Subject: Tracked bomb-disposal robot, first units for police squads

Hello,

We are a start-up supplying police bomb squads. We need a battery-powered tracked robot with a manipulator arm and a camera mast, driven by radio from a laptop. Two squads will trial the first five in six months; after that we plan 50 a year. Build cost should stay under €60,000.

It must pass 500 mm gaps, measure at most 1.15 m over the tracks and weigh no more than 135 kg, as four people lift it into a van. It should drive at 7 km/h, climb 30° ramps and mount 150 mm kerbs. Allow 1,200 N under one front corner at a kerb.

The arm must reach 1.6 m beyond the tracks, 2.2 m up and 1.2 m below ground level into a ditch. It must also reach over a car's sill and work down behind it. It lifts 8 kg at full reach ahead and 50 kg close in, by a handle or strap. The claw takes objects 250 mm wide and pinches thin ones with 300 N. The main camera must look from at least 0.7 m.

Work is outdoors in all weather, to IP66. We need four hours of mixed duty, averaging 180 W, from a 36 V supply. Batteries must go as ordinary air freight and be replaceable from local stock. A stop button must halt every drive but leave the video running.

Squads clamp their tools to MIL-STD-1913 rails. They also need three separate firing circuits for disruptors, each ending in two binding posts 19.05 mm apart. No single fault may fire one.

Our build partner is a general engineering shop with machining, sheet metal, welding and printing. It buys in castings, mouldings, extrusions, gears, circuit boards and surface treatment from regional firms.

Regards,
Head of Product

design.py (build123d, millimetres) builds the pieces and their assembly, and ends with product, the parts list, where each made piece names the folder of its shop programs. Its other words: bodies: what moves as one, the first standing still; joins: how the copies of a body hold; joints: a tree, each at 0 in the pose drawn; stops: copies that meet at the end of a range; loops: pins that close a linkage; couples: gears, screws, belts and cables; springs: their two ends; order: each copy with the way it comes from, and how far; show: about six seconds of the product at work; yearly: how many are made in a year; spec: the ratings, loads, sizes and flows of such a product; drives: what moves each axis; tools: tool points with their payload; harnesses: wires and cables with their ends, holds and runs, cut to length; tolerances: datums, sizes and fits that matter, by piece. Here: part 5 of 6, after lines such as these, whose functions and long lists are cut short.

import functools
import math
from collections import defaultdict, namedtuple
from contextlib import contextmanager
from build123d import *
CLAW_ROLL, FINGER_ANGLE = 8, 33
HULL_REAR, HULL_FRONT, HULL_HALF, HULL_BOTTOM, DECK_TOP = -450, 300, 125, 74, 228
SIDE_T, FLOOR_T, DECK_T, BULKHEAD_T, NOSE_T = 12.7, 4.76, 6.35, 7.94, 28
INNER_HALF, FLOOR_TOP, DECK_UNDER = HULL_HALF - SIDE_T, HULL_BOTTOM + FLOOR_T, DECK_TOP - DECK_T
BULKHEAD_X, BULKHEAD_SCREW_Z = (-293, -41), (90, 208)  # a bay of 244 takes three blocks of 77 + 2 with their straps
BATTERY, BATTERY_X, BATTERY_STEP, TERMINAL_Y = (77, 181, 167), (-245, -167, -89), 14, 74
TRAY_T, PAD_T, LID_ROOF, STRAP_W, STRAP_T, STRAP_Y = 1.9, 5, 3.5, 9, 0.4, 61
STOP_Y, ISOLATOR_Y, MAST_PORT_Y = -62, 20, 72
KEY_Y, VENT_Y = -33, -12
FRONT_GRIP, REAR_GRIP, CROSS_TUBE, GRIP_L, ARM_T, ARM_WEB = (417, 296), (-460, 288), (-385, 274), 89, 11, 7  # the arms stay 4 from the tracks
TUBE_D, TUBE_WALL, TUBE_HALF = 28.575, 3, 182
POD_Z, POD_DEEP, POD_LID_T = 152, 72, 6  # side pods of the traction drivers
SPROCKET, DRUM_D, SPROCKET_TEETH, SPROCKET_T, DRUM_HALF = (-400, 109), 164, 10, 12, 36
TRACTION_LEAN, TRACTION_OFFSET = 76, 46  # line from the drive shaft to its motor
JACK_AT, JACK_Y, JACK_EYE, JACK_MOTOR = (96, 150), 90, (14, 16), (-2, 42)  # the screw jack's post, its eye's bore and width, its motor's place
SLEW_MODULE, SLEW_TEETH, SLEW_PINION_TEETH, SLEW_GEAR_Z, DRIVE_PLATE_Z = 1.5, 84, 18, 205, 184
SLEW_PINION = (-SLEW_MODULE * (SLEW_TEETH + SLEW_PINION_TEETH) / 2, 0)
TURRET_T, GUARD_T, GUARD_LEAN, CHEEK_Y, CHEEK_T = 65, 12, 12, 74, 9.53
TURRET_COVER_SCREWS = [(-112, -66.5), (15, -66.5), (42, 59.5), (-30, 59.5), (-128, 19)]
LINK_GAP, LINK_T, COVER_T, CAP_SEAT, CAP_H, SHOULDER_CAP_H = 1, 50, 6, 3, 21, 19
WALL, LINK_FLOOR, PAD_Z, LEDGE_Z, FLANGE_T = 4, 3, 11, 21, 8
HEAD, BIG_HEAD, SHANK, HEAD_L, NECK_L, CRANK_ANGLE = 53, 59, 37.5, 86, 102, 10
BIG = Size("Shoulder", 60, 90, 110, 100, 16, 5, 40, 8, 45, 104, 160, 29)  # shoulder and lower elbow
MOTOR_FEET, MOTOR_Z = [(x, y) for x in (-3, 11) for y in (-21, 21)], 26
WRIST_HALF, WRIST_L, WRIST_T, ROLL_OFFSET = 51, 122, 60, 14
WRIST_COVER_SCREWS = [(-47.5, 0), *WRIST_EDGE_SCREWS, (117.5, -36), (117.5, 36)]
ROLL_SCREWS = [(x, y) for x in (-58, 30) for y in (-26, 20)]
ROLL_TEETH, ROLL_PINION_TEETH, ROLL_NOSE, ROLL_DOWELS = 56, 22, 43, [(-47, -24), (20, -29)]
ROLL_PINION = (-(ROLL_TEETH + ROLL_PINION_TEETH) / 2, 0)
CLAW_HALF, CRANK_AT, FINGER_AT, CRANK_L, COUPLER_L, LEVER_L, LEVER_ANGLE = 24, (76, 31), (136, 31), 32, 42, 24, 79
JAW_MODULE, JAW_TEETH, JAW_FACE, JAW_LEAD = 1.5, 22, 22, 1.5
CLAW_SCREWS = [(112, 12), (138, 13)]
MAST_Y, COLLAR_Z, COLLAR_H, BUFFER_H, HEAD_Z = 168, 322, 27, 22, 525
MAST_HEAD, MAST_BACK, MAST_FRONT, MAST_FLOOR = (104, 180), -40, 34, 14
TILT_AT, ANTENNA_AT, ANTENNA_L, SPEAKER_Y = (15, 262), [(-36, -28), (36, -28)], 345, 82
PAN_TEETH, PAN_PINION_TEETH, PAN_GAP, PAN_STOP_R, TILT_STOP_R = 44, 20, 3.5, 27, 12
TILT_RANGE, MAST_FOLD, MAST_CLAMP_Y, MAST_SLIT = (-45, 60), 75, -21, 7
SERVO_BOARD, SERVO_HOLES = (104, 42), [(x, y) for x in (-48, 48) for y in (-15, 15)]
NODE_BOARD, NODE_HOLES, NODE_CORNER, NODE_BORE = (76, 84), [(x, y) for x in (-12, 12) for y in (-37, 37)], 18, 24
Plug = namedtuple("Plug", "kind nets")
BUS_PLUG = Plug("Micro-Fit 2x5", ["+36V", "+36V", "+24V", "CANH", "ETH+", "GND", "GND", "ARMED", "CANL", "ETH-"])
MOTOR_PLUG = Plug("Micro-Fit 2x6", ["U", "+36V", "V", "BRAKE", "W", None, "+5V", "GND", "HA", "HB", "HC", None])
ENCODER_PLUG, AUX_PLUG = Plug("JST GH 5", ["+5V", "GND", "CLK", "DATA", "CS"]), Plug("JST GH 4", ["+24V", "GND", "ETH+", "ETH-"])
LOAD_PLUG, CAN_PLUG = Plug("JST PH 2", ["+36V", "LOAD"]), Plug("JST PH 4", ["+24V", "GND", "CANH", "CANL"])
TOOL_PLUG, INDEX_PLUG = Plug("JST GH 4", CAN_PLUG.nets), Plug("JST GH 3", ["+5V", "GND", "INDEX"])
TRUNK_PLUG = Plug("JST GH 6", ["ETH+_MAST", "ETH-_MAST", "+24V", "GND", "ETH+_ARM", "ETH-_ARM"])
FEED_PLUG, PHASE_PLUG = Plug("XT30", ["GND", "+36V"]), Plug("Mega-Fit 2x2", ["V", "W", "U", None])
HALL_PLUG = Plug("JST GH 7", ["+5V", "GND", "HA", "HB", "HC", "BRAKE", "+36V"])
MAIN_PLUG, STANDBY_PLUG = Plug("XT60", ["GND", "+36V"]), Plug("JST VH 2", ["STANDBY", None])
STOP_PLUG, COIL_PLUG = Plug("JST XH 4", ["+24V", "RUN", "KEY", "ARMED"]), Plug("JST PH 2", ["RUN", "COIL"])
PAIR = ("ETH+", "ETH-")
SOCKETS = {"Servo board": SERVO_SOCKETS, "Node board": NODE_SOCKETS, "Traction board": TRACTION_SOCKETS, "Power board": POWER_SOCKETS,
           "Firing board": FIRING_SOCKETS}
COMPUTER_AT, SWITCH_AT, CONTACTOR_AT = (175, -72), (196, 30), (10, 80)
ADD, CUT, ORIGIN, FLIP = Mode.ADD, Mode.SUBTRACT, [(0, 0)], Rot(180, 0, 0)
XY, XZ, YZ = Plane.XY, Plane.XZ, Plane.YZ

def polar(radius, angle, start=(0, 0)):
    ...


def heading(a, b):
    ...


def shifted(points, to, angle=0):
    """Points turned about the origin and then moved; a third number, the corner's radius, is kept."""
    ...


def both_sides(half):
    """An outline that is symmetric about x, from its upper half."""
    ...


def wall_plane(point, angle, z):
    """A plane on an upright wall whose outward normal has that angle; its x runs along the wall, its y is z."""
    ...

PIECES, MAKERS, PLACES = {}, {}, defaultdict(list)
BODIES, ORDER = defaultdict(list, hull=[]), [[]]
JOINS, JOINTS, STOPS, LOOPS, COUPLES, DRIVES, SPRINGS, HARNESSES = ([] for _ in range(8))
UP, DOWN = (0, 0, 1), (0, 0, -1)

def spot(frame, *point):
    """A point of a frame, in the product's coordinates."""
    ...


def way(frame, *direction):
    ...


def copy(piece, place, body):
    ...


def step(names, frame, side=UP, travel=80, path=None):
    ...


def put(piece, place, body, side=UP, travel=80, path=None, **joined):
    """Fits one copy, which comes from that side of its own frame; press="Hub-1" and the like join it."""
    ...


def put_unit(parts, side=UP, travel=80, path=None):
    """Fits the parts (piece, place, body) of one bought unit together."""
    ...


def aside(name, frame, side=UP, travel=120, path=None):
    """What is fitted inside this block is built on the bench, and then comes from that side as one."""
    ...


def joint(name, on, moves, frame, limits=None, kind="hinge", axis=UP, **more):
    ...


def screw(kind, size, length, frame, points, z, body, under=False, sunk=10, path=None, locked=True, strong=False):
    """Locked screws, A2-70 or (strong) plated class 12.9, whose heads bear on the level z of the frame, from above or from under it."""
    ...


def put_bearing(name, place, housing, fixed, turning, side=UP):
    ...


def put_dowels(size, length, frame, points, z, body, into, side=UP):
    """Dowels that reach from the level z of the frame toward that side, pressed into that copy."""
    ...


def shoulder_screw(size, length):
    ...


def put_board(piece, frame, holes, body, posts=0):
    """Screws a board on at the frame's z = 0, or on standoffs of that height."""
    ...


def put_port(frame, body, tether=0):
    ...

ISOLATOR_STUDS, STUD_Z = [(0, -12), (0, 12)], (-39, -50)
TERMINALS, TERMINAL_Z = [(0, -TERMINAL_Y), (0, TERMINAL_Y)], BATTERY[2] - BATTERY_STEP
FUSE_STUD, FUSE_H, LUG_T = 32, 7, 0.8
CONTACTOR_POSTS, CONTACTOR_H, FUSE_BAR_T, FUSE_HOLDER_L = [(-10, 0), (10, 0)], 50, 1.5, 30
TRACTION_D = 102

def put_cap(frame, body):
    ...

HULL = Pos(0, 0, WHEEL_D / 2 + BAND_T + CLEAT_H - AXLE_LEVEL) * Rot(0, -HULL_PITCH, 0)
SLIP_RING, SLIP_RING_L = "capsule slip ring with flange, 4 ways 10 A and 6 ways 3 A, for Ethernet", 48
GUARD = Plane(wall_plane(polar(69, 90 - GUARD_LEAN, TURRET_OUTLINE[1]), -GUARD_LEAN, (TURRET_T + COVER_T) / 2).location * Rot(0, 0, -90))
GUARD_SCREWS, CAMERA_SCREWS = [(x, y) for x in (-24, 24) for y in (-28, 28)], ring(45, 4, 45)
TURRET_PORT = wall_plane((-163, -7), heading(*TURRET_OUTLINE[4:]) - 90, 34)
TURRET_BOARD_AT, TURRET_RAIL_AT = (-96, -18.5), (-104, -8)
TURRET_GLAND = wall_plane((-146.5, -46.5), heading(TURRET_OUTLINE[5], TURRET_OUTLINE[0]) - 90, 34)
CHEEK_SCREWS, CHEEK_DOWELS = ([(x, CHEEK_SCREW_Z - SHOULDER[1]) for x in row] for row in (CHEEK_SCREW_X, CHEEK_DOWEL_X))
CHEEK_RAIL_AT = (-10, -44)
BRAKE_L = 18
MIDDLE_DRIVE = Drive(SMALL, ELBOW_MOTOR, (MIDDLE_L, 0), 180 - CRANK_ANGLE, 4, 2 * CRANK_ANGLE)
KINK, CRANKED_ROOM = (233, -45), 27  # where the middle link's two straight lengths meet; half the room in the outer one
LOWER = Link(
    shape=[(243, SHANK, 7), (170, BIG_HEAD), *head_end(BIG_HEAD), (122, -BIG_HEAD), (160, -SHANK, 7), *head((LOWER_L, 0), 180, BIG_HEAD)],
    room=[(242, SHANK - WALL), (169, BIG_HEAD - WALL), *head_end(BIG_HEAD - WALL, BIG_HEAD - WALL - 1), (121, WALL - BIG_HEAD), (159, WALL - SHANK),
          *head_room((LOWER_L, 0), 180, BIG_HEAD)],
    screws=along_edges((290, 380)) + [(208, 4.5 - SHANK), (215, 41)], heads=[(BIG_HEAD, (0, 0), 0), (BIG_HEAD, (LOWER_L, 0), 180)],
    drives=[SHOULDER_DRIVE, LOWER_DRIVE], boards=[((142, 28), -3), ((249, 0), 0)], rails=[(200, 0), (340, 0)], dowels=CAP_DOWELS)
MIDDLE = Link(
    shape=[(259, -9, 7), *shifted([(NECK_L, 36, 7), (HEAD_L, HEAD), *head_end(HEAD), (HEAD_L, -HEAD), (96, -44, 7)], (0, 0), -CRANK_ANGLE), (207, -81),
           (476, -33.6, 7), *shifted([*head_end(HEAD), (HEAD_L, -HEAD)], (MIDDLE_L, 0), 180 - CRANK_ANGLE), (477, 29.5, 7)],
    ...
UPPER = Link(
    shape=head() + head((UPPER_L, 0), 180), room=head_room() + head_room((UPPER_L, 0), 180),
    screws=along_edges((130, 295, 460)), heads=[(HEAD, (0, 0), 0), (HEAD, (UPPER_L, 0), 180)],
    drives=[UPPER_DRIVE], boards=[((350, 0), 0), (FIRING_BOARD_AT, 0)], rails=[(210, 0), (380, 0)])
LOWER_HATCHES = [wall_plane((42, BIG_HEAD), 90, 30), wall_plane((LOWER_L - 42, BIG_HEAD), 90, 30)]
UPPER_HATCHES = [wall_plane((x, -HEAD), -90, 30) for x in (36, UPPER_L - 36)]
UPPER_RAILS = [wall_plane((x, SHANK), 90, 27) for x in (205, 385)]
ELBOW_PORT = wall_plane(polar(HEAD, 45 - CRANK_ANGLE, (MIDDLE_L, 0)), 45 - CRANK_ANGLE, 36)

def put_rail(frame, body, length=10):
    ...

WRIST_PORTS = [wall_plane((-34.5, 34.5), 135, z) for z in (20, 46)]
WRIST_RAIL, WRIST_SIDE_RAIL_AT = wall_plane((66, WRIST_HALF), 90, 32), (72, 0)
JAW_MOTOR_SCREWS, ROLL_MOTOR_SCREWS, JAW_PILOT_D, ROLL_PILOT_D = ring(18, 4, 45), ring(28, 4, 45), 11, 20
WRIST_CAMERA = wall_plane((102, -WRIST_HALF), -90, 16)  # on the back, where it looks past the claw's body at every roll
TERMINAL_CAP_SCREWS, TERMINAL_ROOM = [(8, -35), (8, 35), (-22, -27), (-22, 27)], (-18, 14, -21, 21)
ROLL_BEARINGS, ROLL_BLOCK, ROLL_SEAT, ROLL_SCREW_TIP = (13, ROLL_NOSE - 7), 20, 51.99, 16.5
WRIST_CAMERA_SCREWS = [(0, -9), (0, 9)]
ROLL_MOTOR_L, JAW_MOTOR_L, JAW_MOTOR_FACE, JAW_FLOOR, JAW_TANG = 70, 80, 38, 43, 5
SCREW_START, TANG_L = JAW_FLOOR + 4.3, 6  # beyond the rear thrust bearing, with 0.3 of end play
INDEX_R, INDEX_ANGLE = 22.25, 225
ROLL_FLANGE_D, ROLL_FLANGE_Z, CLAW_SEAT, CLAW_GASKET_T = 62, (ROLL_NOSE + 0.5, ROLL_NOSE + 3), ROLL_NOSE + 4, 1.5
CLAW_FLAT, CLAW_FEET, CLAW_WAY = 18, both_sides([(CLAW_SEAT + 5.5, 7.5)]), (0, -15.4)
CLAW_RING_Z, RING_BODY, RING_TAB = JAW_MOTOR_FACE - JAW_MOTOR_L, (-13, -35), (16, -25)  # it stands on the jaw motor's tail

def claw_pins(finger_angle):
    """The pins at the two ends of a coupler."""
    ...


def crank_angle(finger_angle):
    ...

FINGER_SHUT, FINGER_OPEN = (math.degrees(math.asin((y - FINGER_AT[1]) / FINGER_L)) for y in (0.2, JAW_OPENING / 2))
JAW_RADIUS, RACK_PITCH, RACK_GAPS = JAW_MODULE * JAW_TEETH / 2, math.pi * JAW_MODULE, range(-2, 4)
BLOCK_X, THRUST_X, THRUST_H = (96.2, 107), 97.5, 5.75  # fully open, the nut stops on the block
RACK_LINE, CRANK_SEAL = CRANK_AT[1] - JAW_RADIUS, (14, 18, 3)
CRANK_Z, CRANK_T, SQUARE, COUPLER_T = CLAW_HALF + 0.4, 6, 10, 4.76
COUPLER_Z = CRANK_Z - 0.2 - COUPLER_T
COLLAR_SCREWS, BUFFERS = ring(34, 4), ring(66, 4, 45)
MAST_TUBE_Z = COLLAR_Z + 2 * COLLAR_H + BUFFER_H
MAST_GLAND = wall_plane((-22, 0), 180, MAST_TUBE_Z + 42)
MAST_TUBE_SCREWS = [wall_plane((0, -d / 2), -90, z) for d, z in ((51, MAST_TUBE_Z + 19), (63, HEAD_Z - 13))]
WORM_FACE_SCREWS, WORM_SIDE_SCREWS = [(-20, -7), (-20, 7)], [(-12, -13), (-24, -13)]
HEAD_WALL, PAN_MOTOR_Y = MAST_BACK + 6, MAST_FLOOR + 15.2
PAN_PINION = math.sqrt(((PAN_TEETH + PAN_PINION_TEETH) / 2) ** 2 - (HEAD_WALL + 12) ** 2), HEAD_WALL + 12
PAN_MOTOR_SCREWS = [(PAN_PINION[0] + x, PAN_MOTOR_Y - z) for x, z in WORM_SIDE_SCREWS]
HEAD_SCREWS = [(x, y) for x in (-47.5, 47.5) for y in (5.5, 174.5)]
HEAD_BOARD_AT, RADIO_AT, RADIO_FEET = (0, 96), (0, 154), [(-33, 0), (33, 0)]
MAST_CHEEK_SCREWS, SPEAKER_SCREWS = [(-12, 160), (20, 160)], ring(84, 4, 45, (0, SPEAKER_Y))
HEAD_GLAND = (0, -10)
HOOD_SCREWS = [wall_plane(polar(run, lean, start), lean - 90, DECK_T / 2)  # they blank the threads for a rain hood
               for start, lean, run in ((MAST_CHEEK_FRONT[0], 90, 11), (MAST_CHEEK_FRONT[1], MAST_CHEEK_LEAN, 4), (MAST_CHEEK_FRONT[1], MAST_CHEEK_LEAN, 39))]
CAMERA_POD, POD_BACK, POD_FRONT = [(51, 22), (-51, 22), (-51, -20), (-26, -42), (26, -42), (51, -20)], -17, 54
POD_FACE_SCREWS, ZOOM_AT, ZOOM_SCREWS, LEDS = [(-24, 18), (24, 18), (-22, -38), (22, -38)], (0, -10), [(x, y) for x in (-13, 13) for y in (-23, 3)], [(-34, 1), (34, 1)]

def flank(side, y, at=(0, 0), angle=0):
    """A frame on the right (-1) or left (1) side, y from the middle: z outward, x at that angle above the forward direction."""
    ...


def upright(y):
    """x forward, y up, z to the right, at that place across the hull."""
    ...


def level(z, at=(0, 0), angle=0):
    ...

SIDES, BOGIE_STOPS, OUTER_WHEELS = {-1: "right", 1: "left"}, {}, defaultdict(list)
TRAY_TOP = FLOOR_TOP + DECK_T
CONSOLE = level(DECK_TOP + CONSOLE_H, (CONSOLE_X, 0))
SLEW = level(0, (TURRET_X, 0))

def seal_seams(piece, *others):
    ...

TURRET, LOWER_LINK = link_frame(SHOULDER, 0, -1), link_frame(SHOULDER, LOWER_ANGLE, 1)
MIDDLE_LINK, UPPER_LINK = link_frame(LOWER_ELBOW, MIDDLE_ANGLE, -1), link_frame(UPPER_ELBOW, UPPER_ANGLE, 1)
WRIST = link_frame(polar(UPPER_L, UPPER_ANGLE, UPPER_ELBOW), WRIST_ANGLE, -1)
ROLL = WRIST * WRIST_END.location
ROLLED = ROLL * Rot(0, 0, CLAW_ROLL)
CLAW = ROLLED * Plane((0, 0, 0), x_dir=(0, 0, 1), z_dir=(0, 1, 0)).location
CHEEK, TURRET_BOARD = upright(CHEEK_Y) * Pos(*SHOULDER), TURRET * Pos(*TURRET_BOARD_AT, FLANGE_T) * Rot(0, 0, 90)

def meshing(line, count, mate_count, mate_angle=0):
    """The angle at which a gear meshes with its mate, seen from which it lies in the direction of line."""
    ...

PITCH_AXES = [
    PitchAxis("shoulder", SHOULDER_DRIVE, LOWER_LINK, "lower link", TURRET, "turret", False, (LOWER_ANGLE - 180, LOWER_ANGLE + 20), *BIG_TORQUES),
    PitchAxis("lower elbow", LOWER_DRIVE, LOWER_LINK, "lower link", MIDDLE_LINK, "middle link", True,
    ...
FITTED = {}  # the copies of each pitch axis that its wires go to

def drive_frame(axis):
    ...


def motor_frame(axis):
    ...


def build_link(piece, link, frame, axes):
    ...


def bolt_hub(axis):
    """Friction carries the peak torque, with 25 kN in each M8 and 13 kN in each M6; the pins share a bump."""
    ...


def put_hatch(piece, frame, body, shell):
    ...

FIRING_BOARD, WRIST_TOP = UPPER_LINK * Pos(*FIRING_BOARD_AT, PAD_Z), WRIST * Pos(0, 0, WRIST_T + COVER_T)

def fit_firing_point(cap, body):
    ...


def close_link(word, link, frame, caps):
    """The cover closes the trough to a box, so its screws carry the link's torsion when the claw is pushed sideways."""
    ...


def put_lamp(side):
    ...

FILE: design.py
def fit_arm():
    shoulder, lower_elbow, upper_elbow, wrist_pitch = PITCH_AXES
    with aside("lower link with drives", LOWER_LINK, UP, 60):
        build_link("Lower link", LOWER, LOWER_LINK, [shoulder, lower_elbow])
        for on in LOWER_HATCHES:
            put_hatch("Hatch", LOWER_LINK * on.location, "lower link", "Lower link-1")
    bolt_hub(shoulder)
    put_board("Node board", TURRET_BOARD, NODE_HOLES, "turret", 6)
    guard = TURRET * GUARD.location
    shield = put("Camera guard", guard, "turret")
    screw("cap", 4, 12, guard, GUARD_SCREWS, 6, "turret")
    camera, _ = put_unit([(piece, guard * Pos(0, 0, GUARD_T), "turret") for piece in ("Turret camera", "Turret camera window")])
    seal_seams(shield, "Turret housing-1", camera)
    screw("cap", 3, 12, guard, CAMERA_SCREWS, GUARD_T + 5, "turret")
    put_port(TURRET * TURRET_PORT.location, "turret")
    put("Lamp gland", TURRET * TURRET_GLAND.location, "turret", travel=15)
    with aside("middle link with drive", MIDDLE_LINK):
        build_link("Middle link", MIDDLE, MIDDLE_LINK, [upper_elbow])
        put_port(MIDDLE_LINK * ELBOW_PORT.location, "middle link", 180)
    bolt_hub(lower_elbow)
    with aside("upper link with drive", UPPER_LINK):
        build_link("Upper link", UPPER, UPPER_LINK, [wrist_pitch])
        put_board("Firing board", FIRING_BOARD, SERVO_HOLES, "upper link")
        for on in UPPER_HATCHES:
            put_hatch("Grey hatch", UPPER_LINK * on.location, "upper link", "Upper link-1")
        for on in UPPER_RAILS:
            put_rail(UPPER_LINK * on.location, "upper link", 8)
    bolt_hub(upper_elbow)
    with aside("wrist with claw", WRIST):
        fit_wrist()
    bolt_hub(wrist_pitch)
    put_board("Node board", WRIST * Pos(0, 0, FLANGE_T), NODE_HOLES, "wrist", 10)


def close_arm():
    close_link("Lower", LOWER, LOWER_LINK, ("Shoulder cap", "Elbow cap"))
    close_link("Middle", MIDDLE, MIDDLE_LINK, ("Joint cap", "Joint cap"))
    close_link("Upper", UPPER, UPPER_LINK, ("Firing cap", "Firing cap"))
    with aside("cheek with lamp", CHEEK, DOWN, 40):
        put("Trunnion bush", CHEEK * Pos(0, 0, -CHEEK_T) * FLIP, "turret", press=put("Turret cheek", CHEEK, "turret"))
        put_rail(CHEEK * Pos(*CHEEK_RAIL_AT, -CHEEK_T) * FLIP, "turret")
        put_lamp(1)
    cheek_screws = screw("cap", 4, 20, CHEEK, CHEEK_SCREWS, -CHEEK_T, "turret", under=True, strong=True)
    put_dowels(4, 20, CHEEK, CHEEK_DOWELS, 11, "turret", "Turret plate-1", DOWN)  # reamed together once the trunnion has placed the cheek
    with aside("turret cover with lamp", TURRET, UP, 40):
        seal_seams(put("Turret cover", TURRET * Pos(0, 0, TURRET_T), "turret"), "Turret housing-1")
        put_lamp(-1)
    screw("cap", 3, 10, TURRET, TURRET_COVER_SCREWS, TURRET_T + 3, "turret")
    put_rail(TURRET * Pos(*TURRET_RAIL_AT, TURRET_T + COVER_T), "turret")
    wire_lamps(cheek_screws[-1])
    with aside("wrist cover with terminals", WRIST):
        cover = put("Wrist cover", WRIST * Pos(0, 0, WRIST_T), "wrist")
        cap = put("Terminal cap", WRIST_TOP, "wrist")
        screw("cap", 3, 16, WRIST_TOP, TERMINAL_CAP_SCREWS, 10, "wrist")
        fit_firing_point(cap, "wrist")
    seal_seams(cover, "Wrist housing-1", cap)
    screw("cap", 3, 10, WRIST, WRIST_COVER_SCREWS, WRIST_T + 3, "wrist")
    put_rail(WRIST_TOP * Pos(*WRIST_SIDE_RAIL_AT), "wrist")


def fit_wrist():
    shell = put("Wrist housing", WRIST, "wrist")
    put_rail(WRIST * WRIST_RAIL.location, "wrist", 8)
    for on in WRIST_PORTS:
        put_port(WRIST * on.location, "wrist")
    put("Wrist camera", WRIST * WRIST_CAMERA.location, "wrist")
    screw("button", 3, 6, WRIST * WRIST_CAMERA.location, WRIST_CAMERA_SCREWS, 2, "wrist")
    put("Index sensor", ROLL * Pos(0, 0, -8) * Rot(0, 0, INDEX_ANGLE), "wrist", (*polar(1, 90 - INDEX_ANGLE), 0), glue=shell)
    case = ROLL * Pos(*ROLL_PINION, -8)
    shaft = case * Rot(0, 0, meshing(180, ROLL_PINION_TEETH, ROLL_TEETH, CLAW_ROLL))
    drive = put_unit([("Roll motor", case, "wrist"), ("Roll motor shaft", shaft, "roll pinion")], path=[(0, 0, -31), (12, 0, 0), (0, 70, 0)])
    screw("sunk", 3, 12, case, ROLL_MOTOR_SCREWS, 8, "wrist")
    small = put("Roll pinion", shaft * Pos(0, 0, 9), "roll pinion", glue=drive[1])  # keyed; retaining compound keeps it on
    joint("claw roll", "wrist", "claw", ROLL * Pos(0, 0, ROLL_BLOCK), (-360, 360))
    joint("roll pinion", "wrist", "roll pinion", shaft)
    with aside("roll unit", ROLL):
        housing = put("Roll housing", ROLL, "wrist")
        put("Roll pinion bush", ROLL * Pos(*ROLL_PINION, 12.5), "wrist", DOWN, press=housing)
        put_bearing("Roll bearing", ROLL * Pos(0, 0, ROLL_BEARINGS[0]), housing, "wrist", "claw", DOWN)
        put("Roll spacer", ROLL, "claw")
        put_bearing("Roll bearing", ROLL * Pos(0, 0, ROLL_BEARINGS[1]), housing, "wrist", "claw")
        put("Roll shaft", ROLLED, "claw")
        gear = put("Roll gear", ROLLED, "claw", DOWN)
        put("Index magnet", ROLLED * Pos(*polar(INDEX_R, INDEX_ANGLE), -8), "claw", DOWN, glue=gear)
        for angle in (0, 180):
            screw("set", 4, 8, ROLLED * Rot(0, 0, angle) * YZ.location, [(0, -4)], ROLL_SCREW_TIP + 8, "claw")  # flush with the gear's hub
        face = ROLLED * Pos(0, 0, JAW_MOTOR_FACE)
        jaw_drive = put_unit([("Jaw motor", face, "claw"), ("Jaw motor shaft", face, "jaw screw")], DOWN)
        screw("sunk", 3, 10, ROLLED, JAW_MOTOR_SCREWS, JAW_FLOOR, "claw")
    seal_seams(housing, shell)
    screw("cap", 4, 20, ROLL, ROLL_SCREWS, 12, "wrist")
    put_dowels(3, 24, ROLL, ROLL_DOWELS, -5, "wrist", shell)  # reamed together once the pinion's bush has placed the housing
    rings = ROLL * Pos(0, 0, CLAW_RING_Z)
    _, rotor = put_unit([("Claw slip ring", rings, "wrist"), ("Claw slip ring rotor", rings, "claw")], (0, 1, 0))
    JOINS.append([rotor, jaw_drive[0], "glue"])
    screw("button", 3, 6, rings * XZ.location, [RING_TAB], 24, "wrist", under=True)
    COUPLES.append({"follows": "roll pinion", "drive": "claw roll", "ratio": -ROLL_TEETH / ROLL_PINION_TEETH, "between": [small, gear]})
    DRIVES.append({"joint": "claw roll", "by": drive, "rated": 21, "peak": 28, "speed": 100, "brake": True})  # held by a backstop clutch
    fit_claw(jaw_drive)


def put_thrust_bearing(name, place, side):
    put_unit([(f"{name} washer", place, "claw"), (f"{name} cage", place, "jaw screw")], side)

def fit_claw(drive):
    """The screw draws a nut with two racks; each rack turns a crank shaft, whose couplers swing a finger."""
    crank = crank_angle(FINGER_ANGLE)
    high, low = claw_pins(FINGER_ANGLE)
    travel = [JAW_RADIUS * math.radians(crank_angle(a) - crank) for a in (FINGER_SHUT, FINGER_OPEN)]
    nut_x = CRANK_AT[0] + (JAW_RADIUS * math.radians(crank + 90) - 3) % RACK_PITCH + 3
    put_thrust_bearing("Opening bearing", ROLLED * Pos(0, 0, JAW_FLOOR), UP)
    spindle = put("Jaw screw", ROLLED, "jaw screw")
    nut = put("Rack nut", CLAW * Pos(nut_x, 0), "jaw nut", (1, 0, 0))
    put_thrust_bearing("Closing bearing", ROLLED * Pos(0, 0, THRUST_X + THRUST_H) * FLIP, DOWN)
    put("Thrust block", ROLLED, "claw")
    put("Claw gasket", ROLLED * Pos(0, 0, ROLL_FLANGE_Z[1]), "claw", glue="Roll shaft-1")
    half = put("Claw half", CLAW * FLIP, "claw")
    camera = put("Claw camera", CLAW * YZ.location * Pos(0, 0, 147), "claw", glue=half)
    wire_claw()
    joint("jaws", "claw", "jaw nut", CLAW * Pos(nut_x, 0), travel, "slide", (1, 0, 0))
    joint("jaw screw", "claw", "jaw screw", ROLLED * Pos(0, 0, SCREW_START))
    COUPLES.append({"follows": "jaw screw", "drive": "jaws", "ratio": -360 / JAW_LEAD, "between": [spindle, nut]})
    # The rated force gives 360 N at the shut fingertips, less the pins' friction. The brake is the self-locking screw
    DRIVES.append({"joint": "jaws", "by": drive, "rated": 4800, "peak": 6500, "speed": 1.6, "brake": True})
    hands = {"front": CLAW, "rear": CLAW * FLIP}
    for word, frame in hands.items():
        shaft = frame * Pos(*CRANK_AT) * Rot(0, 0, crank)
        gear = put("Jaw pinion", shaft, f"{word} crank", UP if word == "front" else DOWN)
        joint(f"{word} crank", "claw", f"{word} crank", shaft)
        COUPLES.append({"follows": f"{word} crank", "drive": "jaws", "ratio": math.degrees(1 / JAW_RADIUS), "between": [gear, nut]})
    halves = {"front": put("Claw half", CLAW, "claw"), "rear": half}
    seal_seams(halves["front"], half, camera)
    seal_seams("Roll shaft-1", *halves.values())
    for word, frame in hands.items():
        screw("cap", 4, 25, frame, CLAW_SCREWS, 17, "claw")
        screw("button", 5, 12, frame, CLAW_FEET, CLAW_HALF, "claw", strong=True)
        for at in both_sides([CRANK_AT]):
            put("Crank seal", frame * Pos(*at, CLAW_HALF - CRANK_SEAL[2]), "claw", travel=20, press=halves[word])
    for word, frame in hands.items():
        finger, coupler, pivot = f"{word} finger", f"{word} coupler", frame * Pos(*FINGER_AT)
        put("Finger", pivot * Rot(0, 0, FINGER_ANGLE - FINGER_SHUT), finger, (1, 0, 0))
        put("Finger pivot", pivot, "claw")
        for end in (pivot, pivot * FLIP):
            put_cap(end * Pos(0, 0, CLAW_HALF), "claw")
        bar, shaft = frame * Pos(*high) * Rot(0, 0, heading(high, low)), frame * Pos(*CRANK_AT) * Rot(0, 0, crank)
        put("Crank", shaft * FLIP * Pos(0, 0, CRANK_Z), f"{word} crank")
        put_cap(shaft * FLIP * Pos(0, 0, CRANK_Z + CRANK_T), f"{word} crank")
        with aside(f"{word} couplers", bar, path=[(0, 0, 6.5), (0, 60, 0)]):
            put("Crank pin", bar, f"{word} crank")
            for end in (bar, bar * FLIP):
                put("Coupler", end * Pos(0, 0, COUPLER_Z), coupler)
        put("Crank", shaft * Pos(0, 0, CRANK_Z), f"{word} crank")
        put_cap(shaft * Pos(0, 0, CRANK_Z + CRANK_T), f"{word} crank")
        put("Finger pin", frame * Pos(*low), coupler, DOWN)
        screw("button", 5, 6, frame, [low], CRANK_Z, coupler)
        joint(coupler, f"{word} crank", coupler, bar)
        joint(finger, "claw", finger, pivot)
        LOOPS.append({"between": [coupler, finger], "at": spot(frame, *low, 0), "axis": way(frame, *UP)})


# ================================================================ assembly: mast
MAST = level(0, (CROSS_TUBE[0], MAST_Y))
MAST_TOP = MAST * Pos(0, 0, HEAD_Z) * YZ.location
TILT = MAST_TOP * Pos(0, TILT_AT[1], TILT_AT[0])
PAN_MOTOR = MAST_TOP * Pos(PAN_PINION[0], PAN_MOTOR_Y, PAN_PINION[1]) * XZ.location
TILT_MOTOR = TILT * Plane((-45, 0, 0), x_dir=(0, 0, -1), z_dir=(-1, 0, 0)).location
HEAD_BOARD = MAST_TOP * Pos(*HEAD_BOARD_AT, HEAD_WALL) * Rot(0, 0, 90)


def fit_mast():
    tube = put("Cross tube", upright(0) * Pos(*CROSS_TUBE), "hull", UP, 380)
    JOINS.extend([tube, f"Rear handle arm-{number}", "glue"] for number in (1, 2))  # retaining compound takes up the play
    screw("set", 6, 12, HULL, [(CROSS_TUBE[0], side * (HULL_HALF + ARM_T / 2)) for side in SIDES], CROSS_TUBE[1] + TUBE_D / 2 + 9, "hull")
    foot = upright(MAST_Y) * Pos(*CROSS_TUBE)
    lower, upper = MAST * Pos(0, 0, COLLAR_Z + COLLAR_H), MAST * Pos(0, 0, MAST_TUBE_Z - COLLAR_H) * FLIP
    with aside("mast", foot, DOWN):
        put("Mast collar", lower, "hull")
        step([copy("Mast buffer", lower * Pos(*p), "hull") for p in BUFFERS], lower)
        screw("cap", 6, 16, lower, BUFFERS, -10, "hull", under=True, sunk=COLLAR_H)
        put("Mast foot", foot, "hull", (0, -1, 0))
        screw("cap", 5, 20, lower, COLLAR_SCREWS, 10 - COLLAR_H, "hull", sunk=COLLAR_H + BUFFER_H)
        with aside("mast tube with collar", MAST):
            post = put("Mast tube", MAST, "hull")
            put("Pan seal", MAST * Pos(0, 0, HEAD_Z - PAN_GAP), "hull")
            put_dowels(4, 10, MAST, [(-PAN_STOP_R, 0)], HEAD_Z - 10.3, "hull", post)
            for on in MAST_TUBE_SCREWS:
                screw("button", 4, 6, MAST * on.location, ORIGIN, 0, "hull")
            put("Mast collar", upper, "hull")
            screw("cap", 5, 20, upper, COLLAR_SCREWS, 10 - COLLAR_H, "hull")
            put("Cable gland", MAST * MAST_GLAND.location, "hull")
        for p in BUFFERS:
            screw("cap", 6, 16, upper, [p], -10, "hull", under=True, path=[(0, 0, -40), (*p, 0)])
    put("Indexing plunger", foot * YZ.location * Pos(0, 0, 23), "hull", travel=30)
    put("Clamping lever", foot * YZ.location * Pos(MAST_CLAMP_Y, 0, -23) * FLIP * Rot(0, 0, -90), "hull", travel=45)
    for side in SIDES:
        put("Tube plug", flank(side, TUBE_HALF, CROSS_TUBE), "hull", press=tube)
    with aside("head with bush", MAST):
        shell = put("Mast head", MAST_TOP, "mast head")
        put("Pan bush", MAST * Pos(0, 0, HEAD_Z) * FLIP, "mast head", press=shell)
        put_dowels(4, 10, MAST, [(PAN_STOP_R, 0)], HEAD_Z - PAN_GAP + 10.3, "mast head", shell, DOWN)
    wheel = MAST * Pos(0, 0, HEAD_Z + MAST_FLOOR + 0.2)
    gear = put("Pan gear", wheel * Pos(0, 0, 14) * FLIP, "hull", path=[(0, 0, -20), (80, 0, 0)])
    screw("set", 4, 5, wheel * YZ.location, [(0, 4)], 12.475 + 5, "hull")
    line = heading((0, 0), PAN_PINION[::-1])
    shaft = wheel * Pos(*PAN_PINION[::-1]) * Rot(0, 0, meshing(line, PAN_PINION_TEETH, PAN_TEETH))
    with aside("pan drive", MAST, path=[(0, 0, 20), (90, 0, 0)]):
        drive = put_unit([("Mast motor", PAN_MOTOR, "mast head"), ("Mast motor shaft", shaft * Pos(0, 0, 15) * FLIP, "pan pinion")])
        small = put("Pan pinion", shaft * Pos(0, 0, 14) * FLIP, "pan pinion")
        screw("set", 3, 5, shaft * YZ.location, [(0, 4)], 7.5, "pan pinion")
    screw("cap", 3, 30, MAST_TOP, PAN_MOTOR_SCREWS, HEAD_WALL + 24, "mast head")
    joint("mast pan", "hull", "mast head", MAST * Pos(0, 0, HEAD_Z), (-170, 170))
    joint("pan pinion", "mast head", "pan pinion", shaft)
    COUPLES.append({"follows": "pan pinion", "drive": "mast pan", "ratio": PAN_TEETH / PAN_PINION_TEETH, "between": [small, gear]})
    DRIVES.append({"joint": "mast pan", "by": drive, "rated": 3, "peak": 5, "speed": 40, "brake": True})  # the brake is a self-locking worm
    put_board("Node board", HEAD_BOARD, NODE_HOLES, "mast head", 6)
    put("Radio", MAST_TOP * Pos(*RADIO_AT, HEAD_WALL), "mast head")
    screw("cap", 3, 8, MAST_TOP * Pos(*RADIO_AT), RADIO_FEET, HEAD_WALL + 2, "mast head")
    roof = MAST_TOP * XZ.location
    put("Cable gland", roof * Pos(*HEAD_GLAND, -MAST_HEAD[1]) * FLIP, "mast head")
    cheeks = {side: MAST * Pos(0, side * (MAST_HEAD[0] + DECK_T) / 2, HEAD_Z) * XZ.location for side in SIDES}

    def put_cheek(side):
        cheek = put("Mast cheek", cheeks[side] * Pos(0, 0, -DECK_T / 2), "mast head", (0, 0, -side))
        screw("button", 4, 12, cheeks[side], MAST_CHEEK_SCREWS, -side * DECK_T / 2, "mast head", under=side > 0)
        for on in HOOD_SCREWS:
            screw("button", 3, 6, cheeks[side] * Pos(0, 0, -DECK_T / 2) * on.location, ORIGIN, 0, "mast head")
        put_dowels(4, 10, cheeks[side], shifted([(TILT_STOP_R, 0)], TILT_AT), side * (10 - DECK_T / 2), "mast head", cheek, (0, 0, -side))

    put_cheek(-1)
    with aside("camera pod with motor", TILT, (1, 0, 0)):
        put("Tilt seal", TILT_MOTOR * Pos(0, 0, 2), "camera pod", press=put("Camera pod", TILT, "camera pod"))
        put("Cable gland", TILT * Pos(0, 0, POD_BACK) * FLIP, "camera pod")
        drive = put_unit([("Mast motor", TILT_MOTOR, "camera pod"), ("Mast motor shaft", TILT_MOTOR * Rot(0, 0, -90), "mast head")], path=[(0, 0, -17), (-80, 0, 0)])
        screw("sunk", 3, 10, TILT_MOTOR, WORM_FACE_SCREWS, 6, "camera pod")
    screw("set", 3, 10, cheeks[-1] * XZ.location, [(TILT_AT[0], 0)], -TILT_AT[1] - 12.5, "mast head", under=True)
    put_cheek(1)
    put(shoulder_screw(6, 8), TILT * YZ.location * Pos(0, 0, 51), "camera pod")
    for p in ANTENNA_AT:
        put("Antenna", roof * Pos(*p, -MAST_HEAD[1]) * FLIP, "mast head")
    joint("mast tilt", "mast head", "camera pod", TILT, TILT_RANGE, axis=(-1, 0, 0))
    DRIVES.append({"joint": "mast tilt", "by": drive, "rated": 1.5, "peak": 2.5, "speed": 60, "brake": True})  # the brake is a self-locking worm


def close_mast():
    face = TILT * Pos(0, 0, POD_FRONT)
    with aside("camera with face", face):
        front = put("Camera face", face, "camera pod")
        camera, *lamps = put_unit([("Mast camera", face, "camera pod"), *(("Mast lamp", face * Pos(*p), "camera pod") for p in LEDS)], DOWN)
        JOINS.extend([lamp, camera, "glue"] for lamp in lamps)  # they come fitted to the camera
        screw("button", 3, 10, face, ZOOM_SCREWS, COVER_T, "camera pod")
    seal_seams(front, camera, "Camera pod-1")
    screw("cap", 3, 10, face, POD_FACE_SCREWS, 3, "camera pod")
    cover = MAST_TOP * Pos(0, 0, MAST_FRONT)
    with aside("head cover with loudspeaker", cover):
        lid = put("Mast head cover", cover, "mast head")
        seal_seams(lid, "Mast head-1", put("Loudspeaker", cover * Pos(0, SPEAKER_Y, COVER_T), "mast head"))
        screw("button", 3, 10, cover, SPEAKER_SCREWS, COVER_T + 5, "mast head", locked=False)
        put_hatch("Hatch", cover * Pos(*RADIO_AT, COVER_T), "mast head", lid)
    screw("cap", 3, 10, cover, HEAD_SCREWS, 3, "mast head")


# 36 V, 30 A: three batteries in series > main fuse 30 A > pack plug > isolator > contactor > power board, which fuses four branches:
#   right and left traction board (14 A each, 25 A for ten seconds; phases 23 A, 40 A for ten seconds): track motor, Hall sensors and brake;
#   arm bus (13 A): servo boards of stance and turret > slip ring > turret node (lamps, camera, port) > servo boards of shoulder and
#   both elbows (each a motor, brake and encoder) > firing board > servo board of wrist pitch > wrist node (roll and jaw motor, cameras, ports);
#   mast bus (1 A): mast node (pan and tilt motor, camera, radio with loudspeaker).
#   The computer shares out the 30 A: the tracks creep while the arm lifts. Each thin lead has its own fuse on the board that feeds it.
# 24 V, 3 A: converter on the power board, fed through a 5 A fuse on the contactor's battery terminal: computer, switch, cameras, ports and the boards' logic.
#   It drops out at 31.5 V, and with it the contactor, which keeps the batteries from deep discharge.
# Charging: the charger takes the pack plug, under the lid. So the hatch of 540 cm2 stands open, and the robot is dead, whenever the blocks are on charge.
# The stop button lies in the coil circuit of the contactor: it cuts 36 V to all drives, and their spring brakes close.
# Firing: stop button > arming key > ARMED wire of the bus > isolated converter > capacitor > a switch in each pole > a relay for each line, which shorts
#   the posts at rest. One controller permits charge and relays and closes the upper pole, another selects the line and closes the lower; each wants
#   its own coded order from the operator. The loop floats, so a line that touches the robot or the ground carries nothing.
# Ethernet runs from point to point: from the switch to the mast node and to the turret node, and from that node's own switch to the wrist node.
# In the bus, Ethernet, CAN and the wrist's firing line are screened twisted pairs of their own; each screen is crimped in with GND at the feeding plug.
#   The short side leads are twisted.
FREE_LENGTHS = {
    "Right driver feed": [130, 165, 65, 65],
    "Right traction motor": [70, 70, 125, 145, 115, 145],
    "Left driver feed": [155, 190, 65, 65],
    "Left traction motor": [70, 70, 125, 145, 115, 145],
    "Contactor leads": [55],
    "Standby lead": [45],
    "Computer lead": [115],
    "Switch lead": [100, 90, 60],
    "Network lead": [75],
    "Hull bus": [130],
    "Stance bus": [150],
    "Stance motor": [80],
    "Stance encoder": [60],
    "Slip ring feed": [105],
    "Turret motor": [115, 100, 125],
    "Turret encoder": [165, 60],
    "Front port": [180, 120],
    "Console loom": [125, 115, 120, 70, 90, 115],
    "Mast feed": [135, 130, 125, 140],
    "Main cable": [95, 66, 73, 135, 145, 125, 85, 105, 95],
    "Battery link 1": [60],
    "Battery link 2": [60],
    "Pack lead": [265, 130],
    "Shoulder motor": [39, 60],
    "Lower elbow motor": [65, 37],
    "Upper elbow motor": [90, 65],
    "Wrist pitch motor": [95, 70],
    "Slip ring leads": [150],
    "Shoulder loom": [90, 240, 90, 33, 130],
    "Lower link bus": [60, 95],
    "Turret camera": [160, 105],
    "Turret port": [75],
    "Elbow port": [100, 160, 115],
    "Lower elbow loom": [105, 145, 90, 75, 370, 145, 90],
    "Upper elbow loom": [105, 154, 85, 75, 290, 95],
    "Elbow firing line": [50, 155, 80, 105, 90],
    "Forearm firing line": [65, 130, 195, 80, 105, 90],
    "Upper link bus": [90],
    "Wrist loom": [105, 120, 90, 75, 90, 145, 188, 62, 24, 105, 105, 110],
    "Roll motor": [55],
    "Claw leads": [65, 80],
    "Wrist camera": [80, 93],
    "Roll index": [70, 105],
    "Lower wrist port": [50],
    "Upper wrist port": [32],
    "Lamp leads": [130, 100, 145, 135, 125, 105, 115],
    "Mast cable": [200, 275],
    "Pan motor": [70, 55],
    "Camera pod loom": [80, 140, 155, 55, 125],
    "Radio lead": [80],
    "Loudspeaker lead": [135],
    "Antenna lead 1": [50],
    "Antenna lead 2": [50],
}
COLOURS = {"+36V": "red", "+24V": "orange", "+5V": "pink", "GND": "black", "CANH": "yellow", "CANL": "green", "ETH+": "white", "ETH-": "blue",
           "U": "brown", "V": "grey", "W": "violet", "HA": "yellow", "HB": "green", "HC": "blue", "CLK": "yellow", "DATA": "green",
           "ARMED": "violet", "KEY": "grey", "STANDBY": "red", "LINE+": "brown", "LINE-": "grey", "READY": "green", "KEYED": "yellow", "LIVE": "pink"}
LOADED = ("+36V", "+24V", "GND", "U", "V", "W", "LOAD", "BRAKE", "RUN", "COIL", "STANDBY", "KEY", "ARMED", "LINE+", "LINE-")
MAST_PLUG = Plug("push-pull 8", ["+36V", "+24V", "GND", "CANH", "ETH+", "CANL", None, "ETH-"])
MOTOR_LEADS = Plug("lead", ["U", "V", "W", "+5V", "GND", "HA", "HB", "HC"])
CONTACTOR_SCREWS = []  # the main cable's lugs go under these before the deck is on
POWER, STANCE_SERVO, TURRET_SERVO = "Power board-1", "Servo board-1", "Servo board-2"
TURRET_NODE, WRIST_NODE, MAST_NODE = "Node board-1", "Node board-2", "Node board-3"
PHASE_PINS, BRAKE_PINS, MAST_PINS = (1, 3, 5), (2, 4), (1, 3, 4, 5, 6, 9, 10)
SUPPLY_PINS, CONTROL_PINS = (1, 2, 6, 7), (3, 4, 5, 8, 9, 10)
CONTACT_AMPS = {"Micro-Fit": 7, "Mega-Fit": 23}  # with the maker's contacts for the thickest wire
PAIR_CABLES = {"ETH": "2x0.08 screened twisted pair, 100 ohm, torsion robot cable", "CAN": "2x0.08 screened twisted pair, 120 ohm, torsion robot cable",
               "LINE": "2x0.14 screened twisted pair, torsion robot cable"}
PAIR_D = 2
X, Y, BACK = (1, 0, 0), (0, 1, 0), (-1, 0, 0)


def board_plug(board, ref):
    return SOCKETS[board.split("-")[0]][ref][0]


def socket(board, ref, **more):
    amps = CONTACT_AMPS.get(board_plug(board, ref).kind.split()[0])
    return {"board": board, "ref": ref, "keyed": "labelled, and cut to reach its own socket", **({"amps": amps} if amps else {}), **more}


def terminal(on, frame, at, out, row=None, by="lead", **more):
    return {"on": on, "by": by, "at": spot(frame, *at), "out": way(frame, *out), **({"row": way(frame, *row)} if row else {}), **more}


def tie(on, body, frame, bundle):
    """A mount at the frame's origin, stuck on as soon as that copy is there; the bundle runs along its x."""
    def file_under(steps):
        for k, each in enumerate(steps):
            if on in each.get("put", ()):
                return steps.insert(k + 1, sticking)
            file_under(each.get("steps", []))

    mount = put("Tie mount", frame, body, travel=12, glue=on)
    sticking = ORDER[-1].pop()
    file_under(ORDER[0])
    return {"tie": mount, "at": spot(frame, 0, 0, 4 + bundle / 2), "along": way(frame, *X)}


def gland(name):
    place = PLACES[name[:-2]][int(name[-1]) - 1]
    return {"by": name, "at": spot(place, 0, 0, 5.5), "along": way(place, *UP)}


def dab(on, frame, at, along):
    return {"by": "glue", "on": on, "at": spot(frame, *at), "along": way(frame, *along)}


def led(frame, *points):
    return [spot(frame, *p) for p in points]


def wires(plug, near, far, size, amps, far_plug=None, pins=None, signal="AWG28 PTFE"):
    """A wire from each pin of a plug to the pin of its net in the far plug, or to the far end's leads in turn."""
    found, free = [], dict(enumerate(far_plug.nets, 1)) if far_plug else None
    for pin, net in enumerate(plug.nets, 1):
        if net and (not pins or pin in pins):
            other = next(k for k in free if free[k] == net and free.pop(k)) if far_plug else len(found) + 1
            kind = net.split("_")[0].rstrip("12")
            found.append([net, f"{near}.{pin}", f"{far}.{other}", f"{size if kind in LOADED else signal} {COLOURS.get(kind, 'white')}", amps if kind in LOADED else 0.05])
    return found


def last_put():
    return ORDER[-1][-1]["put"][-1]


def pair_cables(conductors, near, far):
    """Takes the pairs between those two ends out of the single wires, and gives a cable for each."""
    cables = []
    for word, kind in PAIR_CABLES.items():
        if pair := [w for w in conductors if w[0].startswith(word) and [pin.split(".")[0] for pin in w[1:3]] == [near, far]]:
            conductors[:] = [w for w in conductors if w not in pair]
            cables.append({"kind": kind, "d": PAIR_D, "from": near, "to": far,
                           "cores": [[net, a.split(".")[1], b.split(".")[1], size.split()[-1], amps] for net, a, b, size, amps in pair]})
    return cables


def harness(name, ends, runs, conductors, holds=None, cover=None, **more):
    """Laid after the last step so far. A run is its ends, holds and points in turn; its free lengths come from the list above."""
    def net_at(pin, net):
        end, number = pin.split(".")
        return board_plug(ends[end]["board"], ends[end]["ref"]).nets[int(number) - 1] if "board" in ends[end] else net

    conductors = [[">".join(dict.fromkeys((net_at(a, net), net_at(b, net)))), a, b, *rest] for net, a, b, *rest in conductors]
    if cover != "twisted" and (cables := pair_cables(conductors, "a", "b") + pair_cables(conductors, "data", "camera") + pair_cables(conductors, "line", "strip")):
        more["cables"] = cables
    lengths, laid = iter(FREE_LENGTHS.get(name, ())), []
    for run in runs:
        words = run if isinstance(run, dict) else {"via": run, **({"cover": cover} if cover else {})}
        via = [part for stop in words["via"][:-1] for part in ([stop, next(lengths, 0)] if isinstance(stop, str) else [stop])]
        laid.append({**words, "via": via + words["via"][-1:]})
    HARNESSES.append({"name": name, "after": last_put(), "ends": ends, "holds": holds or {}, "runs": laid, "wires": conductors, **more})


def side_tie(side, x, z, bundle):
    return tie(f"{SIDES[side].title()} side plate-1", "hull", flank(side, INNER_HALF, (x, z)) * FLIP, bundle)


def channel_ties(side, z, bundle, places=(-22, -130, -245, -312)):
    """Ties along the side plate, in the channel beside the batteries."""
    return {f"tie {k}": side_tie(side, x, z, bundle) for k, x in enumerate(places, 1)}


def wall_tie(on, body, frame, at, angle, z, bundle):
    return tie(on, body, frame * wall_plane(at, angle, z).location, bundle)


def bus_wires():
    return wires(BUS_PLUG, "a", "b", "AWG18 PTFE", 6.5, BUS_PLUG, SUPPLY_PINS) + wires(BUS_PLUG, "a", "b", "AWG24 PTFE", 1.5, BUS_PLUG, CONTROL_PINS)


def data_wires(near="a", far="b", plug=AUX_PLUG):
    return wires(plug, near, far, "AWG28 PTFE", 0.7)


def data_lead(name, board, ref, end, via, holds=None, plug=AUX_PLUG, **more):
    harness(name, {"a": socket(board, ref, **more), "b": end}, [["a", *via, "b"]], data_wires(plug=plug), holds, "twisted")


def port_leads(number, up=0):
    return terminal(f"Port-{number}", PLACES["Port"][number - 1], (0, up, -2), DOWN, X)


def motor_wires(amps, brake=True):
    return (wires(MOTOR_PLUG, "a", "motor", "AWG20 PTFE", amps, MOTOR_LEADS, PHASE_PINS) + wires(MOTOR_PLUG, "a", "motor", "AWG28 PTFE", 0.05, MOTOR_LEADS,
            range(7, 12))
            + (wires(MOTOR_PLUG, "a", "brake", "AWG26 PTFE", 0.2, pins=BRAKE_PINS) if brake else []))


def wire_traction(side):
    number, word = (3 + side) // 2, SIDES[side]
    board, pod = f"Traction board-{number}", PLACES["Traction board"][number - 1]
    across = lambda *points: led(HULL, *((x, side * y, z) for x, y, z in points))
    pod_tie = lambda end, bundle: tie(f"Driver pod-{number}", "hull", pod * Plane((68 * end, 0, 14), x_dir=UP, z_dir=(-end, 0, 0)).location, bundle)
    harness(f"{word.title()} driver feed",
            {"a": socket(POWER, f"J{2 + number}"), "can": socket(POWER, f"J{6 + number}"), "b": socket(board, "J1"), "pod can": socket(board, "J2")},
            [["a", *across((50, 54 - 12 * side, 142), (56, 95, POD_Z - 1)), *led(pod, (-57, 0, -12)), "pod"],
             ["can", *across((45, 30 - 12 * side, 140), (56, 90, POD_Z + 4)), *led(pod, (-57, 0, -12)), "pod"],
             ["pod", *led(pod, (-58, 3, 38), (-43, 6, 40)), "b"], ["pod", *led(pod, (-57, -5, 32), (-42, -7, 30)), "pod can"]],
            wires(FEED_PLUG, "a", "b", "AWG16 silicone", 14) + data_wires("can", "pod can", CAN_PLUG),
            {"pod": pod_tie(-1, 5.3)})
    x, z = polar(TRACTION_OFFSET, TRACTION_LEAN, SPROCKET)
    harness(f"{word.title()} traction motor",
            {"a": socket(board, "J3"), "hall": socket(board, "J4"), "motor": terminal(f"Traction motor-{3 - number}", HULL, (x + TRACTION_D / 2, side * 45, z), X, Y),
             "brake": terminal(f"Traction brake-{3 - number}", HULL, (x + 42, side * 16, z), X, Y)},
            [["a", *led(pod, (40, 0, 46), (56, 0, 45)), "pod"], ["hall", *led(pod, (40, 18, 28), (54, 9, 34)), "pod"],
             ["pod", *led(pod, (56, 0, -18), (62, 0, -36), (80, 0, -38)), "front", "rear", *across((-297, 101, POD_Z), (-313, 56, z)), "motor"],
             ["rear", *across((-297, 98, POD_Z), (-308, 56, z), (-322, 22, z)), "brake"]],
            wires(PHASE_PLUG, "a", "motor", "AWG14 silicone", 23, MOTOR_LEADS) + wires(HALL_PLUG, "hall", "motor", "AWG28 PTFE", 0.05, MOTOR_LEADS, range(1, 6))
            + wires(HALL_PLUG, "hall", "brake", "AWG26 PTFE", 0.5, pins=(6, 7)),
            {"pod": pod_tie(1, 6.6), "front": side_tie(side, -130, POD_Z, 6.6), "rear": side_tie(side, -268, POD_Z, 6.6)})


def wire_hull():
    for side in SIDES:
        wire_traction(side)
    contactor, computer, switch = (level(TRAY_TOP, at) for at in (CONTACTOR_AT, COMPUTER_AT, SWITCH_AT))
    harness("Contactor leads", {"a": socket(POWER, "J12"), "b": terminal("Contactor-1", contactor, (-10, -19, 42), (0, -1, 0), X)},
            [["a", *led(HULL, (30, 50, 116), (12, 55, 118)), "b"]], wires(COIL_PLUG, "a", "b", "AWG24 PTFE", 0.1))
    holder = contactor * Pos(*CONTACTOR_POSTS[0], CONTACTOR_H) * Rot(0, 0, -90)
    put("Standby fuse", holder, "hull")
    for at, under in zip(CONTACTOR_POSTS, (FUSE_BAR_T + LUG_T, LUG_T)):
        CONTACTOR_SCREWS.extend(screw("button", 5, 8, contactor, [at], CONTACTOR_H + under, "hull", locked=False))
    harness("Standby lead", {"a": socket(POWER, "J2"), "b": terminal("Standby fuse-1", holder, (FUSE_HOLDER_L - 4, -5, 7), (0, -1, 0), X)},
            [["a", "b"]], wires(STANDBY_PLUG, "a", "b", "AWG18 PTFE", 3))
    data_lead("Computer lead", POWER, "J9", terminal("Computer-1", computer, (-48, -12, 26), BACK, Y, CAN_PLUG.kind), led(HULL, (42, -76, 118)), plug=CAN_PLUG)
    tray_tie = lambda at, angle: tie("Electronics tray-1", "hull", level(TRAY_TOP, at, angle), 2.4)
    data_lead("Switch lead", POWER, "J10", terminal("Network switch-1", switch, (-26, 10, 15), BACK, Y, TRUNK_PLUG.kind),
              [*led(HULL, (20, -80, 112), (45, -86, 100)), "rear", "front"], {"rear": tray_tie((85, -62), 45), "front": tray_tie((128, 8), 90)}, TRUNK_PLUG)
    harness("Network lead", {"a": terminal("Network switch-1", switch, (14, -6, 22), UP, X, "JST GH 2"),
                             "b": terminal("Computer-1", computer, (35, 28, 31), Y, X, "JST GH 2")},
            [["a", *led(HULL, (210, 12, 122), (210, -16, 118)), "b"]], wires(Plug("JST GH 2", PAIR), "a", "b", "AWG28 PTFE", 0.05), cover="twisted")
    harness("Hull bus", {"a": socket(POWER, "J5"), "b": socket(STANCE_SERVO, "J1")}, [["a", *led(HULL, (50, -4, 128), (60, 30, 126), (78, 68, 128)), "b"]], bus_wires())
    harness("Stance bus", {"a": socket(STANCE_SERVO, "J2"), "b": socket(TURRET_SERVO, "J1")}, [["a", *led(HULL, (98, 62, 128), (120, 24, 118), (146, -8, 128)), "b"]], bus_wires())
    box = PLACES["Stance motor"][0]
    harness("Stance motor", {"a": socket(STANCE_SERVO, "J3"), "motor": terminal("Stance motor-1", box * Pos(108, *JACK_MOTOR) * Rot(40, 0, 0), (0, -19, 0), (0, -1, 0), X)},
            [["a", *led(HULL, (166, 78, 128), (192, 72, 127)), "motor"]], motor_wires(4.2, brake=False))
    harness("Stance encoder", {"a": socket(STANCE_SERVO, "J4"), "b": terminal("Stance motor-1", box, (42, -20, 0), (0, -1, 0), X)},
            [["a", *led(HULL, (116, 96, 114), (132, 93, 114)), "b"]], wires(ENCODER_PLUG, "a", "b", "AWG28 PTFE", 0.05))


def wire_deck():
    plate_tie = lambda frame, bundle: tie("Slew drive plate-1", "hull", SLEW * frame, bundle)
    harness("Slip ring feed", {"a": socket(TURRET_SERVO, "J2"), "b": terminal("Turret slip ring-1", SLEW, (12.5, 0, DRIVE_PLATE_Z - SLIP_RING_L + 8), X, Y)},
            [["a", *led(HULL, (166, -24, 130), (182, -28, 142), (200, -18, 144), (196, -2, 144)), "b"]], bus_wires())
    motor = SLEW * Pos(*SLEW_PINION) * Rot(0, 0, -40)
    harness("Turret motor", {"a": socket(TURRET_SERVO, "J3"), "motor": terminal("Turret motor-1", motor, (25, 0, 128), X, UP),
                             "brake": terminal("Turret brake-1", motor, (22, 0, 98), X, UP)},
            [["a", *led(HULL, (222, -30, 160)), "plate"], ["plate", *led(HULL, (135, -36, 155)), "motor"],
             ["plate", *led(HULL, (140, -30, 150), (122, -26, 108)), "brake"]],
            motor_wires(3), {"plate": plate_tie(Pos(10, -42, DRIVE_PLATE_Z) * FLIP, 3.8)})
    harness("Turret encoder", {"a": socket(TURRET_SERVO, "J4"), "b": terminal("Encoder-1", SLEW, (21, 0, DRIVE_PLATE_Z + DECK_T + 6.5), X, Y)},
            [["a", *led(HULL, (188, -2, 116), (235, 0, 145), (264, 0, 180), (258, 0, 195)), "plate", "b"]], wires(ENCODER_PLUG, "a", "b", "AWG28 PTFE", 0.05),
            {"plate": plate_tie(Pos(76, 0, DRIVE_PLATE_Z + DECK_T), 2.1)})
    data_lead("Front port", STANCE_SERVO, "J5", port_leads(1), [*led(HULL, (118, 56, 114), (160, 26, 122), (195, 20, 168)), "plate",
            *led(HULL, (262, 26, 179), (263, 42, 196), (252, 54, 214), (251, 55, 232))],
              {"plate": plate_tie(Pos(68, 20, DRIVE_PLATE_Z) * FLIP, 2)}, TOOL_PLUG)
    bench = {"after": "Mast socket-1"}  # these leads go on before the console does
    harness("Console loom", {"a": socket(POWER, "J11"),
                             "stop": terminal("Emergency stop button-1", CONSOLE, (0, STOP_Y, -22), DOWN, Y, "screw", pitch=8, **bench),
                             "key": terminal("Arming key switch-1", CONSOLE, (0, KEY_Y, -18), DOWN, X, "solder", pitch=4, **bench)},
            [["a", *led(HULL, (-14, -68, 145), (2, -100, 174)), "tie 1", "tie 2", *led(HULL, (-193, -101, 178)), "tie 3", "tie 4",
              *led(HULL, (-334, -92, 190), (-343, -66, 212)), "stop"], ["tie 4", *led(HULL, (-332, -88, 186), (-341, -42, 206)), "key"]],
            wires(STOP_PLUG, "a", "stop", "AWG22 PTFE", 1, pins=(1, 2)) + wires(STOP_PLUG, "a", "key", "AWG22 PTFE", 1, pins=(3, 4)), channel_ties(-1, 178, 3))
    harness("Mast feed", {"a": socket(POWER, "J6"), "b": terminal("Mast socket-1", CONSOLE, (0, MAST_PORT_Y, -8), DOWN, X, "solder", pitch=1.3, **bench)},
            [["a", *led(HULL, (-24, 28, 128), (-26, 85, 126), (-40, 104, 124)), "tie 1", "tie 2", "tie 3",
             *led(HULL, (-326, 100, 142), (-334, 86, 180), (-343, 74, 218)), "b"]],
            wires(BUS_PLUG, "a", "b", "AWG22 PTFE", 1.5, MAST_PLUG, MAST_PINS), channel_ties(1, 124, 3, (-64, -190, -308)))

def fit_batteries():
    """The pack plug parts the blocks and their fuse from the robot; they then lift out by their straps."""
    floor = FLOOR_TOP + TRAY_T + STRAP_T
    top, heavy = floor + TERMINAL_Z, "AWG12 silicone"
    pack_plug = lambda out, mate: {"by": "XT60", "at": spot(HULL, -22, 0, 200), "out": way(HULL, *out), "row": way(HULL, *Y), "mates": mate}
    contactor, isolator = level(TRAY_TOP + CONTACTOR_H, CONTACTOR_AT), CONSOLE * Pos(0, ISOLATOR_Y, STUD_Z[0])
    post = lambda k, on, z, angle: terminal(on, contactor, (*CONTACTOR_POSTS[k], z), (*polar(1, angle), 0), UP, "ring M5", after=CONTACTOR_SCREWS[k])
    stud = lambda k: terminal("Isolator switch-1", isolator, (*ISOLATOR_STUDS[k], 0), (*polar(1, 45), 0), DOWN, "ring M8", after=f"Terminal nut-{k + 1}")
    harness("Main cable", {"pack": pack_plug(DOWN, "Pack lead.plug"), "a": socket(POWER, "J1"), "feed": stud(0), "load": stud(1),
                           "in": post(0, "Standby fuse-1", FUSE_BAR_T, 150), "out": post(1, "Contactor-1", 0, -55)},
            [["pack", *led(HULL, (-23, 14, 166), (-28, 50, 166)), "post", *led(HULL, (-37, 102, 174)), "tie 1", "tie 2", *led(HULL, (-193, 100, 178)), "tie 3",
              *led(HULL, (-300, 100, 179), (-310, 72, 192), (-312, 44, 208)), "feed"], ["tie 3", *led(HULL, (-302, 102, 179), (-317, 82, 196)), "load"],
             ["in", *led(HULL, (-34, 102, 152)), "tie 1"], ["pack", *led(HULL, (-18, 6, 162), (4, 34, 148)), "a"],
             ["a", *led(HULL, (22, 42, 154), (38, 48, 150)), "out"]],
            [["PACK", "pack.2", "feed.1", f"{heavy} red", 30], ["BATTERY", "load.1", "in.1", f"{heavy} red", 30],
             ["GND", "a.1", "pack.1", f"{heavy} black", 30], ["+36V", "a.2", "out.1", f"{heavy} red", 30]],
            {"post": tie("Bulkhead-2", "hull", HULL * Plane((BULKHEAD_X[1] + BULKHEAD_T / 2, 75, 168), x_dir=Y, z_dir=X).location, 4.6),
             **channel_ties(1, 178, 9.2, (-70, -140, -266))})
    for k, x in enumerate(BATTERY_X):
        place = level(floor, (x, 0), 180 * k)
        with aside(f"battery {k + 1} with straps", place, UP, 200):
            block = put("Battery", place, "hull")
            for side in (-1, 1):
                JOINS.append([block, put("Battery strap", place * Pos(0, side * STRAP_Y), "hull", (0, side, 0), 40, rests="Battery tray-1"), "rests"])

    def lug(on, x, y, out, z=top, length=8):
        return terminal(on, HULL, (x, y, z), out, UP, "ring M5", after=screw("button", 5, length, HULL, [(x, y)], z + LUG_T, "hull", locked=False)[0])

    put("Main fuse", level(top, (BATTERY_X[0], TERMINAL_Y)), "hull")
    screw("button", 5, 8, HULL, [(BATTERY_X[0], TERMINAL_Y)], top + 1.5, "hull", locked=False)
    for k, y in ((1, -TERMINAL_Y), (2, TERMINAL_Y)):
        harness(f"Battery link {k}", {"a": lug(f"Battery-{k}", BATTERY_X[k - 1], y, X), "b": lug(f"Battery-{k + 1}", BATTERY_X[k], y, BACK)},
                [["a", *led(HULL, ((BATTERY_X[k - 1] + BATTERY_X[k]) / 2, 0.92 * y, top + 3.5)), "b"]], [[f"LINK{k}", "a.1", "b.1", f"{heavy} blue", 30]])
    harness("Pack lead", {"plug": pack_plug(UP, "Main cable.pack"), "plus": lug("Main fuse-1", BATTERY_X[0] + FUSE_STUD, TERMINAL_Y, X, top + FUSE_H, 6),
                          "minus": lug("Battery-3", BATTERY_X[2], -TERMINAL_Y, X)},
            [["plus", *led(HULL, (-150, 85, top + 6), (-70, 84, top + 5), (-28, 55, top + 3), (-22, 12, top - 2)), "plug"],
             ["minus", *led(HULL, (-30, -58, top + 3), (-22, -12, top - 2)), "plug"]],
            [["PACK", "plus.1", "plug.2", f"{heavy} red", 30], ["GND", "minus.1", "plug.1", f"{heavy} black", 30]])


def wire_pitch_drive(axis):
    fitted, frame, motor = FITTED[axis.name], motor_frame(axis), axis.drive.motor
    ahead = led(fitted["on"], (46, -4, 32)) if axis.outward else led(fitted["on"], (34, -10, 33))
    harness(f"{axis.name.capitalize()} motor",
            {"a": socket(fitted["board"], "J3"), "motor": terminal(fitted["motor"], frame * Pos(0, 0, MOTOR_Z) * Rot(-45, 0, 0), (motor.length - 2, 0, 22), X, Y),
             "brake": terminal(fitted["brake"], frame, (motor.length + BRAKE_L, 0, MOTOR_Z + 12), X, Y)},
            [["a", *ahead, "motor"], ["a", *led(fitted["on"], (48, 0 if axis.outward else -8, 31)), "brake"]], motor_wires(round(motor.watts / 36, 1)))


def drive_ties(axis, z, bundle):
    """Two ties on the link's wall, before and behind the motor."""
    fitted, cranked = FITTED[axis.name], axis.drive is MIDDLE_DRIVE
    corner = (62, WALL - (BIG_HEAD if axis.drive.size is BIG else HEAD))
    slope = heading(corner, (92, -33 if cranked else WALL - SHANK))
    return {"head": wall_tie(fitted["shell"], axis.link_body, drive_frame(axis), polar(12, slope, corner), slope + 90, z, bundle),
            "shank": wall_tie(fitted["shell"], axis.link_body, fitted["on"], (61, CRANKED_ROOM if cranked else SHANK - WALL), -90, z - PAD_Z, bundle)}
